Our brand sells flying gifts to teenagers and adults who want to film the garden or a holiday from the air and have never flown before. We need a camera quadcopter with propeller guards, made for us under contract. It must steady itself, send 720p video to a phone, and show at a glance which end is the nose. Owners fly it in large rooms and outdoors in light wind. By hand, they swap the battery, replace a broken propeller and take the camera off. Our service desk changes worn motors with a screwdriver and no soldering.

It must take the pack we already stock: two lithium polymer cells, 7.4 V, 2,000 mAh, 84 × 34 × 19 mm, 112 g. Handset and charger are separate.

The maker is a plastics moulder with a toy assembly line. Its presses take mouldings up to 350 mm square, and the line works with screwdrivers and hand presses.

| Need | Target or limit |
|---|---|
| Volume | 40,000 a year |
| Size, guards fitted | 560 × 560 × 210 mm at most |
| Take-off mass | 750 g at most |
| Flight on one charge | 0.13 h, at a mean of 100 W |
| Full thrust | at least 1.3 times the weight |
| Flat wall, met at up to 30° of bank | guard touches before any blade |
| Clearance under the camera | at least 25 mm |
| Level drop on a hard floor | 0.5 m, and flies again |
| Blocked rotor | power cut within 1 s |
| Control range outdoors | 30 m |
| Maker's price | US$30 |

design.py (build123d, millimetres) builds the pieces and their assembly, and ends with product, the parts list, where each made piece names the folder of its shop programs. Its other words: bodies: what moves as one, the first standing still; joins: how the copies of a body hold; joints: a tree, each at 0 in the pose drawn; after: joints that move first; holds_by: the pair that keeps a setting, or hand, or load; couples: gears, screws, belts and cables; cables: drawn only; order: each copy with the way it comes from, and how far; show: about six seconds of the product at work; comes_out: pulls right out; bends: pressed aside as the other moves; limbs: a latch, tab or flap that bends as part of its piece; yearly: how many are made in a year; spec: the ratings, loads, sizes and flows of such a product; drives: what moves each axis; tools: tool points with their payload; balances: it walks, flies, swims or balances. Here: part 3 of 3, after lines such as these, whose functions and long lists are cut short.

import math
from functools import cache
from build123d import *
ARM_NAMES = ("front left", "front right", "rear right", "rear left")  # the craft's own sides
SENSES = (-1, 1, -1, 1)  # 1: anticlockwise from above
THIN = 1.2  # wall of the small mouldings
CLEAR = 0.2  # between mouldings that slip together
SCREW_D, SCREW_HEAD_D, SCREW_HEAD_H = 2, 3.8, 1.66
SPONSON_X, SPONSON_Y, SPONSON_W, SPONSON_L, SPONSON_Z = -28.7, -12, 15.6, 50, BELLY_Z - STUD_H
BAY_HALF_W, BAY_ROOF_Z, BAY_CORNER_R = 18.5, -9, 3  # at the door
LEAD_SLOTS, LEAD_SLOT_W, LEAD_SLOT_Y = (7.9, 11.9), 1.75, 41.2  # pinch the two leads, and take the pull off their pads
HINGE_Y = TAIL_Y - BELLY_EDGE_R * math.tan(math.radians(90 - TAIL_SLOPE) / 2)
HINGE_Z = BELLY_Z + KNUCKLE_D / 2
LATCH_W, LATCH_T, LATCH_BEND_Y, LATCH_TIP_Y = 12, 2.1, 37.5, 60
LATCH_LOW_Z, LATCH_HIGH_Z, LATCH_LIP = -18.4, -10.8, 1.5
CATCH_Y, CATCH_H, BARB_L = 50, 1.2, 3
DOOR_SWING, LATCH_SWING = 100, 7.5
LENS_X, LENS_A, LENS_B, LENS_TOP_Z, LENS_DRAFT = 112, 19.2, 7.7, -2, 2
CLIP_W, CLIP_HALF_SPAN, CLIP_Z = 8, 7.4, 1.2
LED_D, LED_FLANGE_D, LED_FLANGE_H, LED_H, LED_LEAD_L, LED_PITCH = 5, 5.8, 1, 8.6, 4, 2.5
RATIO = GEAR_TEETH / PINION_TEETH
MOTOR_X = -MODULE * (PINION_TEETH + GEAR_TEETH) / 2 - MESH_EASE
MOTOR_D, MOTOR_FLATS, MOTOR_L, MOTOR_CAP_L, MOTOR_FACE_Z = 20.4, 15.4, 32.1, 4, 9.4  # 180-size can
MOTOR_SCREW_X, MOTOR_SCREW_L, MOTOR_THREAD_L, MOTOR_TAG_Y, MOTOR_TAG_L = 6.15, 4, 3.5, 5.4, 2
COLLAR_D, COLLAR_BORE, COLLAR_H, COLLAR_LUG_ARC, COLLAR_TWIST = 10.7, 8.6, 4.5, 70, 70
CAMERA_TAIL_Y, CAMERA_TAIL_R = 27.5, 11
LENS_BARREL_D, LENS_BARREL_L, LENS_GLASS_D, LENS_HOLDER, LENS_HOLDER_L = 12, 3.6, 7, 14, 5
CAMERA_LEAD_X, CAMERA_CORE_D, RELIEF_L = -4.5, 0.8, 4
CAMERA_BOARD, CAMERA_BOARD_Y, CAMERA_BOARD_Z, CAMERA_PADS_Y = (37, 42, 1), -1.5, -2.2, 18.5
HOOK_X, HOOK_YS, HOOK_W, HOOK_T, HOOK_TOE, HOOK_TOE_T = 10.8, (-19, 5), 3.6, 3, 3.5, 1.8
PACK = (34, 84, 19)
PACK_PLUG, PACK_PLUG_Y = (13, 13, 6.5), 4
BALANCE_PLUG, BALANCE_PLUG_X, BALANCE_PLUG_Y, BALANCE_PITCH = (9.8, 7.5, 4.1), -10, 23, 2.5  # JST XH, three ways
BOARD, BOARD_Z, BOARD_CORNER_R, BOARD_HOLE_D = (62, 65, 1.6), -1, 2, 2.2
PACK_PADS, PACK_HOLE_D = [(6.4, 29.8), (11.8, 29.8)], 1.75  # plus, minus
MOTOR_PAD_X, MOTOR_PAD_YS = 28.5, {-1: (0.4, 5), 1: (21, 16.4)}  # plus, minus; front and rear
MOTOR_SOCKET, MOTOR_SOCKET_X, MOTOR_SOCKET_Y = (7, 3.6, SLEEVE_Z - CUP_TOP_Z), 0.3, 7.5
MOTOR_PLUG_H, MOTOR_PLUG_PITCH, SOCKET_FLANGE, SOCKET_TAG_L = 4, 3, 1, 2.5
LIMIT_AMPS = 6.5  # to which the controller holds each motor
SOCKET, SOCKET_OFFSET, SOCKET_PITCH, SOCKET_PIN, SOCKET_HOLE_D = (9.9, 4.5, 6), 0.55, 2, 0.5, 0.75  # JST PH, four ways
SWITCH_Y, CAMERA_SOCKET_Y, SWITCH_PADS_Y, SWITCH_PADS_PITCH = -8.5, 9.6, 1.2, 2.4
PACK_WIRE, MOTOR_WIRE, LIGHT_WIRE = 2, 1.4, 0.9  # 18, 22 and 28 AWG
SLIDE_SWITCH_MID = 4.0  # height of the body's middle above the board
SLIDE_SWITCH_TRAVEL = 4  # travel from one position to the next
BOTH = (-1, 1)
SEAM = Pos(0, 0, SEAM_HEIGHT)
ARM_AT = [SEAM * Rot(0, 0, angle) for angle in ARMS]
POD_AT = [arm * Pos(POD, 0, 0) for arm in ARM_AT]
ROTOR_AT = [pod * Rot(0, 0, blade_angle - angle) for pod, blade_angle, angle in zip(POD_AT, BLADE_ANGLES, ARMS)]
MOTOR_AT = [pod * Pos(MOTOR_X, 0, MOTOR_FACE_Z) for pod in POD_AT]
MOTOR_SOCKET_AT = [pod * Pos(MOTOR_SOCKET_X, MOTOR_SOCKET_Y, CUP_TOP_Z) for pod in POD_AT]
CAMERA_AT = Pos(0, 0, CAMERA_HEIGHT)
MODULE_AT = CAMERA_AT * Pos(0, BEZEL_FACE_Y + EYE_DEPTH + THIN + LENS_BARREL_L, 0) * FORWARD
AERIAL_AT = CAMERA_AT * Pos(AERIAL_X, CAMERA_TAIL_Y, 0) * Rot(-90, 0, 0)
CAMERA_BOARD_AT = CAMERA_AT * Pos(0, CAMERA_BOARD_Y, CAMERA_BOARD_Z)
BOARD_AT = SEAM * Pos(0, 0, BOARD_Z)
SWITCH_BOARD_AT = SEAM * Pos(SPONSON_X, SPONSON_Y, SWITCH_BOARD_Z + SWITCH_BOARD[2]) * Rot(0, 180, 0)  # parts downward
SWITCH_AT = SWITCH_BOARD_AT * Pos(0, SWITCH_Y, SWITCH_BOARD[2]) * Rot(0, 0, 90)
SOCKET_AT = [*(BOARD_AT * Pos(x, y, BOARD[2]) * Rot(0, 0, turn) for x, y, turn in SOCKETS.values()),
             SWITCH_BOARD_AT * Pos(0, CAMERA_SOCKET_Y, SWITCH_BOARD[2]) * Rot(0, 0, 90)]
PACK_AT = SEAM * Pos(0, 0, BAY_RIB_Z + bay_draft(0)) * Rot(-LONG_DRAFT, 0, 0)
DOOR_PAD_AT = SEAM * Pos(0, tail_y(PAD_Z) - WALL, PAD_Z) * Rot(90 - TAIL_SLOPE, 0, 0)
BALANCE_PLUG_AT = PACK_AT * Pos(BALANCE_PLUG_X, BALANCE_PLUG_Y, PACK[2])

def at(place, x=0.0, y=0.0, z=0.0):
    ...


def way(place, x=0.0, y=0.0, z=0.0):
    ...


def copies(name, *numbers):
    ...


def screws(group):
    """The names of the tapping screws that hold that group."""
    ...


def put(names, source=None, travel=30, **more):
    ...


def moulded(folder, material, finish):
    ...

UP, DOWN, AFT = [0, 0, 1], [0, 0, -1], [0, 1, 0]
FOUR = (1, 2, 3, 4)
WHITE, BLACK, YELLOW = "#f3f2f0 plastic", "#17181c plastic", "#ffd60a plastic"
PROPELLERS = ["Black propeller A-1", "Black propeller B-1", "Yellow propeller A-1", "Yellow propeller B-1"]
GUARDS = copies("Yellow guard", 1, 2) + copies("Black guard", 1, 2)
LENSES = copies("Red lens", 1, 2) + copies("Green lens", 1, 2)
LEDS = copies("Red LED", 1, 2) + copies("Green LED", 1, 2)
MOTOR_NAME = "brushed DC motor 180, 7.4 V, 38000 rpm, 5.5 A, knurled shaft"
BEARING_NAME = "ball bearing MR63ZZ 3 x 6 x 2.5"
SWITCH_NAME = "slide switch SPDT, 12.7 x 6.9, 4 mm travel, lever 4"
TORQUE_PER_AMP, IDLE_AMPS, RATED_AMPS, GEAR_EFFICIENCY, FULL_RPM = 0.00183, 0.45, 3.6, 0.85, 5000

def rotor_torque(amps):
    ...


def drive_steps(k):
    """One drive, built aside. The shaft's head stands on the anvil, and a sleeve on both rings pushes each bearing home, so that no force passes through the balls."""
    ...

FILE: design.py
def wire(d, colour, *points):
    """A lead through (place, point, direction); all but the pack's own lie in the frame."""
    return {"d": d, "finish": f"{colour} plastic", "through": [[body[0] if body else "frame", at(place, *point), way(place, *heading)] for place, point, heading, *body in points]}


def arm_wires(k):
    """The motor's pair and the light's pair, from the main board along one arm. All motors are wired alike to their plugs;
    the sockets of the anticlockwise rotors have their poles crossed."""
    arm, pod, socket, top = ARM_AT[k], POD_AT[k], MOTOR_SOCKET_AT[k], BOARD[2]
    right, rear = (round(math.copysign(1, v)) for v in at(pod)[:2])
    out, back, leads = (1, 0, 0), (-1, 0, 0), []
    socket_tag_z, motor_tag_z = MOTOR_SOCKET[2] + SOCKET_FLANGE + SOCKET_TAG_L - 0.9, MOTOR_FACE_Z - MOTOR_L - MOTOR_TAG_L + 0.7
    for pole, colour in enumerate(("red", "black")):
        s = SENSES[k] * (1 - 2 * pole)  # the side of the arm, and the socket's contact
        pad_y = MOTOR_PAD_YS[rear][pole]
        leads.append(wire(MOTOR_WIRE, colour,
                          (BOARD_AT, (right * MOTOR_PAD_X, pad_y, top), (0, 0, 1)),
                          (BOARD_AT, (right * (MOTOR_PAD_X + 5), pad_y + rear * 3, top + 6 + pole), (right, rear * 0.7, 0)),
                          (arm, (68, s * 5.5, 0.5 + 3 * pole), (1, 0, -0.1)),
                          (arm, (LENS_X, s * 4.8, (LENS_TOP_Z + CLIP_Z) / 2), out),
                          (arm, (136, 3 + s * 0.9, -2.2), (1, 0.1, 0)),
                          (pod, (MOTOR_X - 7, 10 + s * 0.9, -3), (1, 0.2, 0)),
                          (socket, (s * MOTOR_PLUG_PITCH / 2, 0.6, socket_tag_z), (1, -0.5 - s * 0.3, 0))))
        s = 1 - 2 * pole  # the motor's tag
        leads.append(wire(MOTOR_WIRE, ("red", "blue")[pole],
                          (socket, (-s * MOTOR_PLUG_PITCH / 2, 0, -MOTOR_PLUG_H), (0, 0, -1)),
                          (pod, (-2.5 - 3.5 * (s > 0), 3 + s * 3.5, motor_tag_z + 0.6), (-1, -0.1 - pole, -0.2)),
                          (pod, (MOTOR_X + 1, s * MOTOR_TAG_Y, motor_tag_z), back)))
        s = right * rear * (1 - 2 * pole)
        leads.append(wire(LIGHT_WIRE, colour,
                          (SOCKET_AT[rear > 0], (right * SOCKET_PITCH * (0.5 + pole), 0, SOCKET[2] + 2.5), (0, 0, 1)),
                          (SOCKET_AT[rear > 0], (right * (6.5 + 2 * pole), rear * (3 - 2 * pole), SOCKET[2] + 7), (right, rear * 0.4, 0)),
                          (arm, (70, s * 2, 9), (1, 0, -0.1)),
                          (arm, (LENS_X, s * LED_PITCH / 2, CLIP_Z + THIN + LED_FLANGE_H + LED_LEAD_L - 0.6), out)))
    return leads


def pack_wires():
    """From the board through the bay's roof, with slack to draw the plug out of the door; and the pack's own leads."""
    leads, level = [], PACK[2] + PACK_PLUG[2] / 2
    for pole, colour in enumerate(("red", "black")):
        (x, y), s = PACK_PADS[pole], 1 - 2 * pole
        slot, lane, end = LEAD_SLOTS[pole], 10.2 + 2.4 * pole, s * PACK_PLUG[0] / 4
        leads.append(wire(PACK_WIRE, colour,
                          (BOARD_AT, (x, y, BOARD[2]), (0, 0, 1)),
                          (BOARD_AT, ((x + slot) / 2, (y + LEAD_SLOT_Y) / 2, BOARD[2] + 6.5), AFT),
                          (BOARD_AT, (slot, LEAD_SLOT_Y, BOARD[2]), DOWN),
                          (SEAM, (slot, LEAD_SLOT_Y, BAY_ROOF_Z), DOWN),
                          (SEAM, (slot, LEAD_SLOT_Y - 6.5, -15.5), (0, -1, 0)),
                          (SEAM, (lane, 20, -14.5), (0, -1, 0)),
                          (SEAM, (lane, -26, -14), (0, -1, 0)),
                          (SEAM, (2, -34.5 - 2.6 * pole, -15), (-1, 0, 0)),
                          (SEAM, (-6 - 2.6 * pole, -27, -16.5), AFT),
                          (PACK_AT, (end, PACK_PLUG_Y - PACK_PLUG[1], level), AFT, "battery")))
        leads.append(wire(PACK_WIRE, colour,
                          (PACK_AT, (end, PACK_PLUG_Y + PACK_PLUG[1], level), AFT, "battery"),
                          (PACK_AT, (end, PACK[1] / 2 - 8, PACK[2]), (0, 1, -0.6), "battery")))
    for k, colour in zip((-1, 0, 1), ("black", "blue", "red")):  # the cells' taps
        leads.append(wire(LIGHT_WIRE, colour,
                          (BALANCE_PLUG_AT, (k * BALANCE_PITCH, BALANCE_PLUG[1] / 2, BALANCE_PLUG[2] / 2), AFT, "battery"),
                          (PACK_AT, (BALANCE_PLUG_X + k * LIGHT_WIRE, PACK[1] / 2 - 4, PACK[2]), (0, 1, -0.6), "battery")))
    return leads


def switch_wires():
    """Pack plus, switched plus, ground and the camera's trigger, between the two boards."""
    return [wire(LIGHT_WIRE, colour,
                 (SOCKET_AT[2], ((k - 1.5) * SOCKET_PITCH, 0, SOCKET[2] + 2.5), (0, 0, 1)),
                 (SOCKET_AT[2], ((k - 1.5) * SOCKET_PITCH, 4, SOCKET[2] + 6.5), (0, 1, 0)),
                 (SOCKET_AT[2], ((k - 1.5) * SOCKET_PITCH, 8, 0), (0, 0, -1)),
                 (SWITCH_BOARD_AT, ((k - 1.5) * SWITCH_PADS_PITCH, SWITCH_PADS_Y, 0), (0, 0, 1)))
            for k, colour in enumerate(("red", "yellow", "black", "white"))]


def camera_wires():
    top, core = CAMERA_BOARD[2], CAMERA_CORE_D
    return [
        *(wire(core, "white",  # three cores side by side: supply, ground and trigger
               (CAMERA_BOARD_AT, (CAMERA_LEAD_X + k * SOCKET_PITCH, CAMERA_PADS_Y, top), (0, 1, 1)),
               (CAMERA_AT, (CAMERA_LEAD_X + k * core, CAMERA_TAIL_Y - 3, 0), AFT),
               (CAMERA_AT, (CAMERA_LEAD_X + k * core, CAMERA_TAIL_Y + RELIEF_L, 0), AFT),
               (CAMERA_AT, (k * core - 10, CAMERA_TAIL_Y + 13, 10 + k * core / 2), (-0.6, 0, 1)),
               (CAMERA_AT, (-22, 26, 21 + k * core), (-0.6, -1, 0.2)),
               (CAMERA_AT, (SPONSON_X, 7, 22 + k * core), (0, -1, 0)),
               (SOCKET_AT[3], ((k - 0.5) * SOCKET_PITCH, 0, SOCKET[2] + 2.5), (0, 0, -1))) for k in (-1, 0, 1)),
        wire(0.3, "orange",  # the module's flat lead
             (MODULE_AT, (0, 4, -LENS_HOLDER_L), (0, 0, -1)),
             (CAMERA_BOARD_AT, (0, -17.5, top + 1), AFT)),
        wire(1.1, "grey",  # coaxial lead of the Wi-Fi aerial, to the U.FL socket on the module
             (AERIAL_AT, (0, 0, -THIN - 1.6), (0, 0, -1)),
             (CAMERA_BOARD_AT, (6, 11, top + 4.4), (0, -1, -0.3))),
    ]


product = {
    "name": "Camera quadcopter",
    "yearly": 40000,
    "pieces": {
        "Lower shell": moulded("lower_shell", "ABS", WHITE),
        "Upper shell": moulded("upper_shell", "ABS", WHITE),
        "Battery door": moulded("battery_door", "ABS", WHITE),
        "Nose pad": {"folder": "nose_pad", "material": "foam", "finish": "black foam"},
        "Door pad": {"folder": "door_pad", "material": "foam", "finish": "black foam"},
        "Pod cover": moulded("pod_cover", "ABS", WHITE),
        "Leg": moulded("leg", "ABS", WHITE),
        "Wire clip": moulded("wire_clip", "ABS", WHITE),
        "Red lens": moulded("light_lens", "PC", "#e0403a plastic"),
        "Green lens": moulded("light_lens", "PC", "#5fbf98 plastic"),
        "Yellow guard": moulded("guard", "PP", YELLOW),
        "Black guard": moulded("guard", "PP", BLACK),
        "Black propeller A": moulded("propeller_a", "ABS", BLACK),
        "Black propeller B": moulded("propeller_b", "ABS", BLACK),
        "Yellow propeller A": moulded("propeller_a", "ABS", YELLOW),
        "Yellow propeller B": moulded("propeller_b", "ABS", YELLOW),
        "Lock collar": moulded("lock_collar", "acetal (POM)", BLACK),
        "Spinner": moulded("spinner", "ABS", "chrome"),
        "Motor holder": moulded("motor_holder", "PC", BLACK),
        "Spur gear": moulded("spur_gear", "acetal (POM)", WHITE),
        "Pinion": {"folder": "pinion", "material": "brass C360", "finish": "brass"},
        "Rotor shaft": {"folder": "rotor_shaft", "material": "stainless steel 420", "finish": "stainless steel"},
        "Camera mount": moulded("camera_mount", "ABS", WHITE),
        "Camera top": moulded("camera_top", "ABS", WHITE),
        "Camera bottom": moulded("camera_bottom", "ABS", WHITE),
        "Bezel": moulded("bezel", "ABS", "chrome"),
        "Main board": {"folder": "main_board", "material": "FR4", "finish": "#b3201c plastic"},
        "Switch board": {"folder": "switch_board", "material": "FR4", "finish": "#1d6b3a plastic"},
        "Camera board": {"folder": "camera_board", "material": "FR4", "finish": "#1d6b3a plastic"},
        "Motor": {"bought": MOTOR_NAME, "material": "steel", "finish": "zinc steel", "grams": 31,
                  "threads": [{"male": False, "d": SCREW_D, "pitch": 0.4, "from": [s * MOTOR_SCREW_X, 0, 0], "to": [s * MOTOR_SCREW_X, 0, -MOTOR_THREAD_L]} for s in BOTH]},
        "Motor shaft": {"bought": MOTOR_NAME, "material": "steel", "finish": "steel", "grams": 1},
        "Bearing outer ring": {"bought": BEARING_NAME, "material": "steel", "finish": "steel", "grams": 0.2},
        "Bearing inner ring": {"bought": BEARING_NAME, "material": "steel", "finish": "steel", "grams": 0.1},
        "Battery": {"bought": "lithium polymer pack 2S, 7.4 V, 2000 mAh, 25 C, with 40 A protection board that reads its own thermistor", "material": "plastic", "finish": "#2f55b0 plastic", "grams": 112},
        "Battery plug": {"bought": "two-pole 4 mm bullet plug, keyed, 40 A", "material": "plastic", "finish": "red plastic", "grams": 2},
        "Motor socket": {"bought": "two-pole micro socket, keyed, 3 mm pitch, 10 A, with flange and solder tags", "material": "plastic", "finish": "white plastic", "grams": 0.4},
        "Motor plug": {"bought": "two-pole micro plug, keyed, 3 mm pitch, 10 A", "material": "plastic", "finish": "white plastic", "grams": 0.4},
        "Balance plug": {"bought": "JST XH plug XHP-3, 3 ways, 3 A", "material": "plastic", "finish": "white plastic", "grams": 0.3},
        "Power switch": {"bought": SWITCH_NAME, "material": "zinc steel", "finish": "zinc steel", "grams": 1.5},
        "Power switch lever": {"bought": SWITCH_NAME, "material": "pom", "finish": "black plastic", "grams": 0.3},
        "Socket": {"bought": "JST PH header B4B-PH-K, 4 ways, 2 A", "material": "plastic", "finish": "white plastic", "grams": 0.2},
        "Plug": {"bought": "JST PH plug PHR-4, 4 ways, 2 A", "material": "plastic", "finish": "white plastic", "grams": 0.2},
        "Red LED": {"bought": "LED 5", "finish": "red plastic"},
        "Green LED": {"bought": "LED 5", "finish": "green plastic"},
        "Camera module": {"bought": "camera module OV2640, 720p, with lens and 24-way flat lead", "material": "plastic", "finish": "black plastic", "grams": 2},
        "Aerial": {"bought": "2.4 GHz sleeve aerial with U.FL lead", "material": "plastic", "finish": WHITE, "grams": 1},
        "Lead relief": {"bought": "strain relief of the camera's three-core lead, moulded on", "material": "plastic", "finish": WHITE, "grams": 0.1},
        "Wire aerial": {"bought": "insulated solid wire 26 AWG, 31 long", "material": "plastic", "finish": WHITE, "grams": 0.1},
        "Cross pin": {"bought": "ISO2338 1.2x8"},
        "Hinge pin": {"bought": "hinge pin for plastics 2 x 10, outer half knurled", "material": "steel", "finish": "zinc steel", "grams": 0.25},
        "Motor screw": {"bought": "ISO7045 M2x4"},  # with a nylon locking patch
        "Guard screw": {"bought": "TAPPING 2x12"},
        "Leg screw": {"bought": "TAPPING 2x12"},
        "Screw": {"bought": "TAPPING 2x8"},
    },
    "bodies": {
        "frame": ["Lower shell-1"],
        **{f"{name} rotor": [f"Rotor shaft-{k}", f"Spur gear-{k}", prop, f"Cross pin-{k}", f"Lock collar-{k}", f"Spinner-{k}", *copies("Bearing inner ring", k, k + 4)]
           for k, name, prop in zip(FOUR, ARM_NAMES, PROPELLERS)},
        **{f"{name} motor": [f"Motor shaft-{k}", f"Pinion-{k}"] for k, name in zip(FOUR, ARM_NAMES)},
        "door": ["Battery door-1", "Door pad-1"],
        # Battery plug-2 is on the craft's lead: it comes out with the pack, and is then pulled off
        "battery": ["Battery-1", *copies("Battery plug", 1, 2), "Balance plug-1"],
        "switch lever": ["Power switch lever-1"],
    },
    "joins": [
        *([f"{a}-{k}", f"{b}-{k}", "press"] for k in FOUR for a, b in (("Pinion", "Motor shaft"), ("Spur gear", "Rotor shaft"), ("Spinner", "Lock collar"))),
        # Both rings of a bearing are a light push fit; what keeps them is the seat's shoulder, and the shaft's head or the gear
        *([f"Bearing outer ring-{n}", f"Motor holder-{k}", "press"] for k in FOUR for n in (k, k + 4)),
        *([f"Bearing inner ring-{n}", f"Rotor shaft-{k}", "press"] for k in FOUR for n in (k, k + 4)),
        *([led_name, f"Wire clip-{k}", "glue"] for k, led_name in zip(FOUR, LEDS)),
        *([f"Hinge pin-{k}", "Lower shell-1", "press"] for k in (1, 2)),
        *([f"Plug-{k}", f"Socket-{k}", "press"] for k in FOUR),  # the plugs hold by their contacts and two small bumps
        *([f"Motor plug-{k}", f"Motor socket-{k}", "press"] for k in FOUR),
        *([f"Motor socket-{k}", "Lower shell-1", "glue"] for k in FOUR),
        ["Nose pad-1", "Lower shell-1", "glue"],
        ["Door pad-1", "Battery door-1", "glue"],
        *([f"Socket-{k}", "Main board-1", "solder"] for k in (1, 2, 3)),
        ["Wire aerial-1", "Main board-1", "solder"],
        ["Socket-4", "Switch board-1", "solder"],
        ["Power switch-1", "Switch board-1", "solder"],
        ["Camera module-1", "Bezel-1", "glue"],
        ["Camera mount-1", "Lower shell-1", "snap"],
        ["Battery plug-1", "Battery plug-2", "press"],  # a male and a female half with sprung contacts, drawn alike
        # Both plugs hang on the pack's own leads, and are tucked in on top of it
        *([plug_name, "Battery-1", "rests"] for plug_name in ("Battery plug-1", "Balance plug-1")),
    ],
    "joints": [
        *({"name": f"{name} rotor", "type": "hinge", "on": "frame", "moves": f"{name} rotor", "at": at(pod), "axis": UP} for name, pod in zip(ARM_NAMES, POD_AT)),
        *({"name": f"{name} motor", "type": "hinge", "on": "frame", "moves": f"{name} motor", "at": at(place), "axis": UP} for name, place in zip(ARM_NAMES, MOTOR_AT)),
        {"name": "door", "type": "hinge", "on": "frame", "moves": "door", "at": at(SEAM, 0, HINGE_Y, HINGE_Z), "axis": [-1, 0, 0], "range": [0, DOOR_SWING],
         "after": {"latch": LATCH_SWING}, "holds_by": ["Battery door-1", "Lower shell-1"]},  # the latch's barb holds it shut; open, it hangs free
        {"name": "battery", "type": "slide", "on": "frame", "moves": "battery", "at": at(PACK_AT), "axis": way(PACK_AT, 0, 1, 0), "range": [0, 100], "comes_out": True,
         "after": {"latch": LATCH_SWING, "door": DOOR_SWING}},
        {"name": "power switch", "type": "slide", "on": "frame", "moves": "switch lever", "at": at(SWITCH_AT, 0, 0, SLIDE_SWITCH_MID), "axis": AFT, "range": [0, SLIDE_SWITCH_TRAVEL],
         "holds_by": ["Power switch lever-1", "Power switch-1"]},
    ],
    "bends": [["Door pad-1", "Battery-1"], ["Nose pad-1", "Battery-1"]],

    "limbs": [{"name": "latch", "of": "Battery door-1", "box": [[-LATCH_W / 2 - 0.5, LATCH_BEND_Y, LATCH_HIGH_Z - LATCH_T - 0.5], [LATCH_W / 2 + 0.5, LATCH_TIP_Y + 1, BAY_ROOF_Z + CATCH_H + 0.5]],
               "at": at(SEAM, 0, LATCH_BEND_Y, LATCH_HIGH_Z - LATCH_T / 2), "axis": [-1, 0, 0], "range": [0, LATCH_SWING]}],
    "couples": [{"follows": f"{name} motor", "drive": f"{name} rotor", "ratio": -RATIO, "between": [f"Pinion-{k}", f"Spur gear-{k}"]} for k, name in zip(FOUR, ARM_NAMES)],
    "drives": [{"joint": f"{name} rotor", "by": [f"Motor-{k}", f"Motor shaft-{k}"], "rated": rotor_torque(RATED_AMPS),
                "peak": rotor_torque(LIMIT_AMPS), "speed": FULL_RPM * 6, "brake": False} for k, name in zip(FOUR, ARM_NAMES)],
    "tools": [{"on": "Camera mount-1", "at": at(CAMERA_AT), "payload_kg": 0.035}],
    "balances": True,
    # Rails. VBAT, 7.4 V from the pack by the 18 AWG pair: 11 A in a hover, 22 A in a full climb, 26.5 A at most, under the pack's 40 A cut-out.
    # VMOT, VBAT behind the master MOSFETs Q6 to Q8, which conduct only while the power switch is on and the controller arms them. It feeds each motor by
    #   a 22 AWG pair and a keyed 10 A plug, with a low-side MOSFET, flywheel diode and 10 milliohm shunt: Q1 front left, Q2 front right, Q3 rear right, Q4 rear left.
    #   The controller reads each shunt in every PWM period and trims the duty to 6.5 A; it drops VMOT if a rotor stays blocked for 0.5 s, or a stage conducts unbidden.
    # VSW, 7.4 V behind a 1 A fuse and the power switch, 0.3 A, by the four thin leads between the boards: the gate drivers U6 and U7, the lights (16 mA each,
    #   28 AWG pairs from Socket-1 and Socket-2, switched by Q5), the 3.3 V regulator, and the camera (three-core lead from Socket-4).
    # +3V3 on the main board, 40 mA: controller, gyro and accelerometer, barometer, receiver.
    # +3V3 on the camera board, 0.35 A from its step-down converter: Wi-Fi module, and 2.8 and 1.2 V for the camera module (flat lead).
    "cables": [*(lead for k in range(4) for lead in arm_wires(k)), *pack_wires(), *switch_wires(), *camera_wires()],
    "order": [
        put("Lower shell-1"),
        put("Nose pad-1", AFT, 110),
        put(LENSES, UP),
        {"group": "switch board", "steps": [put("Switch board-1"), put(["Power switch-1", "Power switch lever-1"], DOWN, 10), put("Socket-4", DOWN, 10)]},
        put("@switch board", UP, 60),
        put(screws("switch board"), UP, 50),
        {"group": "main board", "steps": [put("Main board-1"), put([*copies("Socket", 1, 2, 3), "Wire aerial-1"], UP, 10)]},
        put("@main board", UP),
        put(screws("main board"), UP),
        put(copies("Motor socket", *FOUR), UP),  # they come on the main board's leads, which are laid in the open arms
        put(copies("Wire clip", *FOUR), UP),
        put(screws("clips"), UP),
        put(LEDS, UP),
        put(copies("Plug", 1, 2, 3), UP),
        {"group": "top", "steps": [put("Upper shell-1"), *(step for k in FOUR for step in (drive_steps(k), put(f"@drive {k}", DOWN, 60))), put(screws("holders"), DOWN, 40)]},
        put("@top", UP, 60),
        put(screws("shells"), DOWN, 50),
        put(copies("Motor plug", *FOUR), DOWN, 8),  # each has passed through its hatch, hanging under its motor
        put(copies("Pod cover", *FOUR), DOWN),
        put(screws("pod covers"), DOWN),
        {"group": "battery", "steps": [put("Battery-1"), put(["Battery plug-1", "Balance plug-1"], UP, 15), put("Battery plug-2", way(PACK_AT, 0, -1, 0), 15)]},
        put("@battery", way(PACK_AT, 0, 1, 0), 110),
        {"group": "door", "steps": [put("Battery door-1"), put("Door pad-1", way(DOOR_PAD_AT, 0, 0, 1), 20)]},
        put("@door", AFT, turn={"at": at(SEAM, 0, HINGE_Y, HINGE_Z), "axis": [-1, 0, 0], "angle": 60}),
        put("Hinge pin-1", [-1, 0, 0], 18),
        put("Hinge pin-2", [1, 0, 0], 18),
        put(copies("Leg", *FOUR), DOWN),
        put(copies("Leg screw", *range(1, 9)), DOWN, 50),
        put(GUARDS, DOWN),
        put(copies("Guard screw", *range(1, 9)), DOWN),
        put(PROPELLERS, UP),
        *(put(f"Cross pin-{k}", way(rotor, 1), 10) for k, rotor in zip(FOUR, ROTOR_AT)),
        *(put(f"Lock collar-{k}", UP, 10, turn={"at": at(rotor), "axis": UP, "angle": COLLAR_TWIST}) for k, rotor in zip(FOUR, ROTOR_AT)),
        put(copies("Spinner", *FOUR), UP, 20),
        {"group": "camera", "steps": [
            put("Camera bottom-1"),
            {"group": "lens", "steps": [put("Bezel-1"), put("Camera module-1", AFT, 15)]},
            put("@lens", UP, 40),
            put(["Camera board-1", "Aerial-1", "Lead relief-1"], UP),
            put("Camera top-1", UP),
            put(screws("camera"), UP, 40),
            put("Camera mount-1", UP, 15),
            put(screws("mount"), UP, 20),
        ]},
        put("@camera", path=[[0, -HOOK_TOE - CLEAR, 0], [0, 0, -20]]),
        put("Plug-4", DOWN, 15),
    ],
    "show": [
        {"move": {"power switch": SLIDE_SWITCH_TRAVEL}, "seconds": 0.4},
        {"light": True, "seconds": 0.4},
        {"move": {f"{name} rotor": sense * 360 for name, sense in zip(ARM_NAMES, SENSES)}, "seconds": 1.2},
        {"move": {f"{name} rotor": sense * 3600 for name, sense in zip(ARM_NAMES, SENSES)}, "seconds": 4, "steady": True},
    ],
    "spec": {"size": [504, 504, 184], "grams": 600, "volts": 7.4, "watts": 100, "run_hours": 0.13},
}
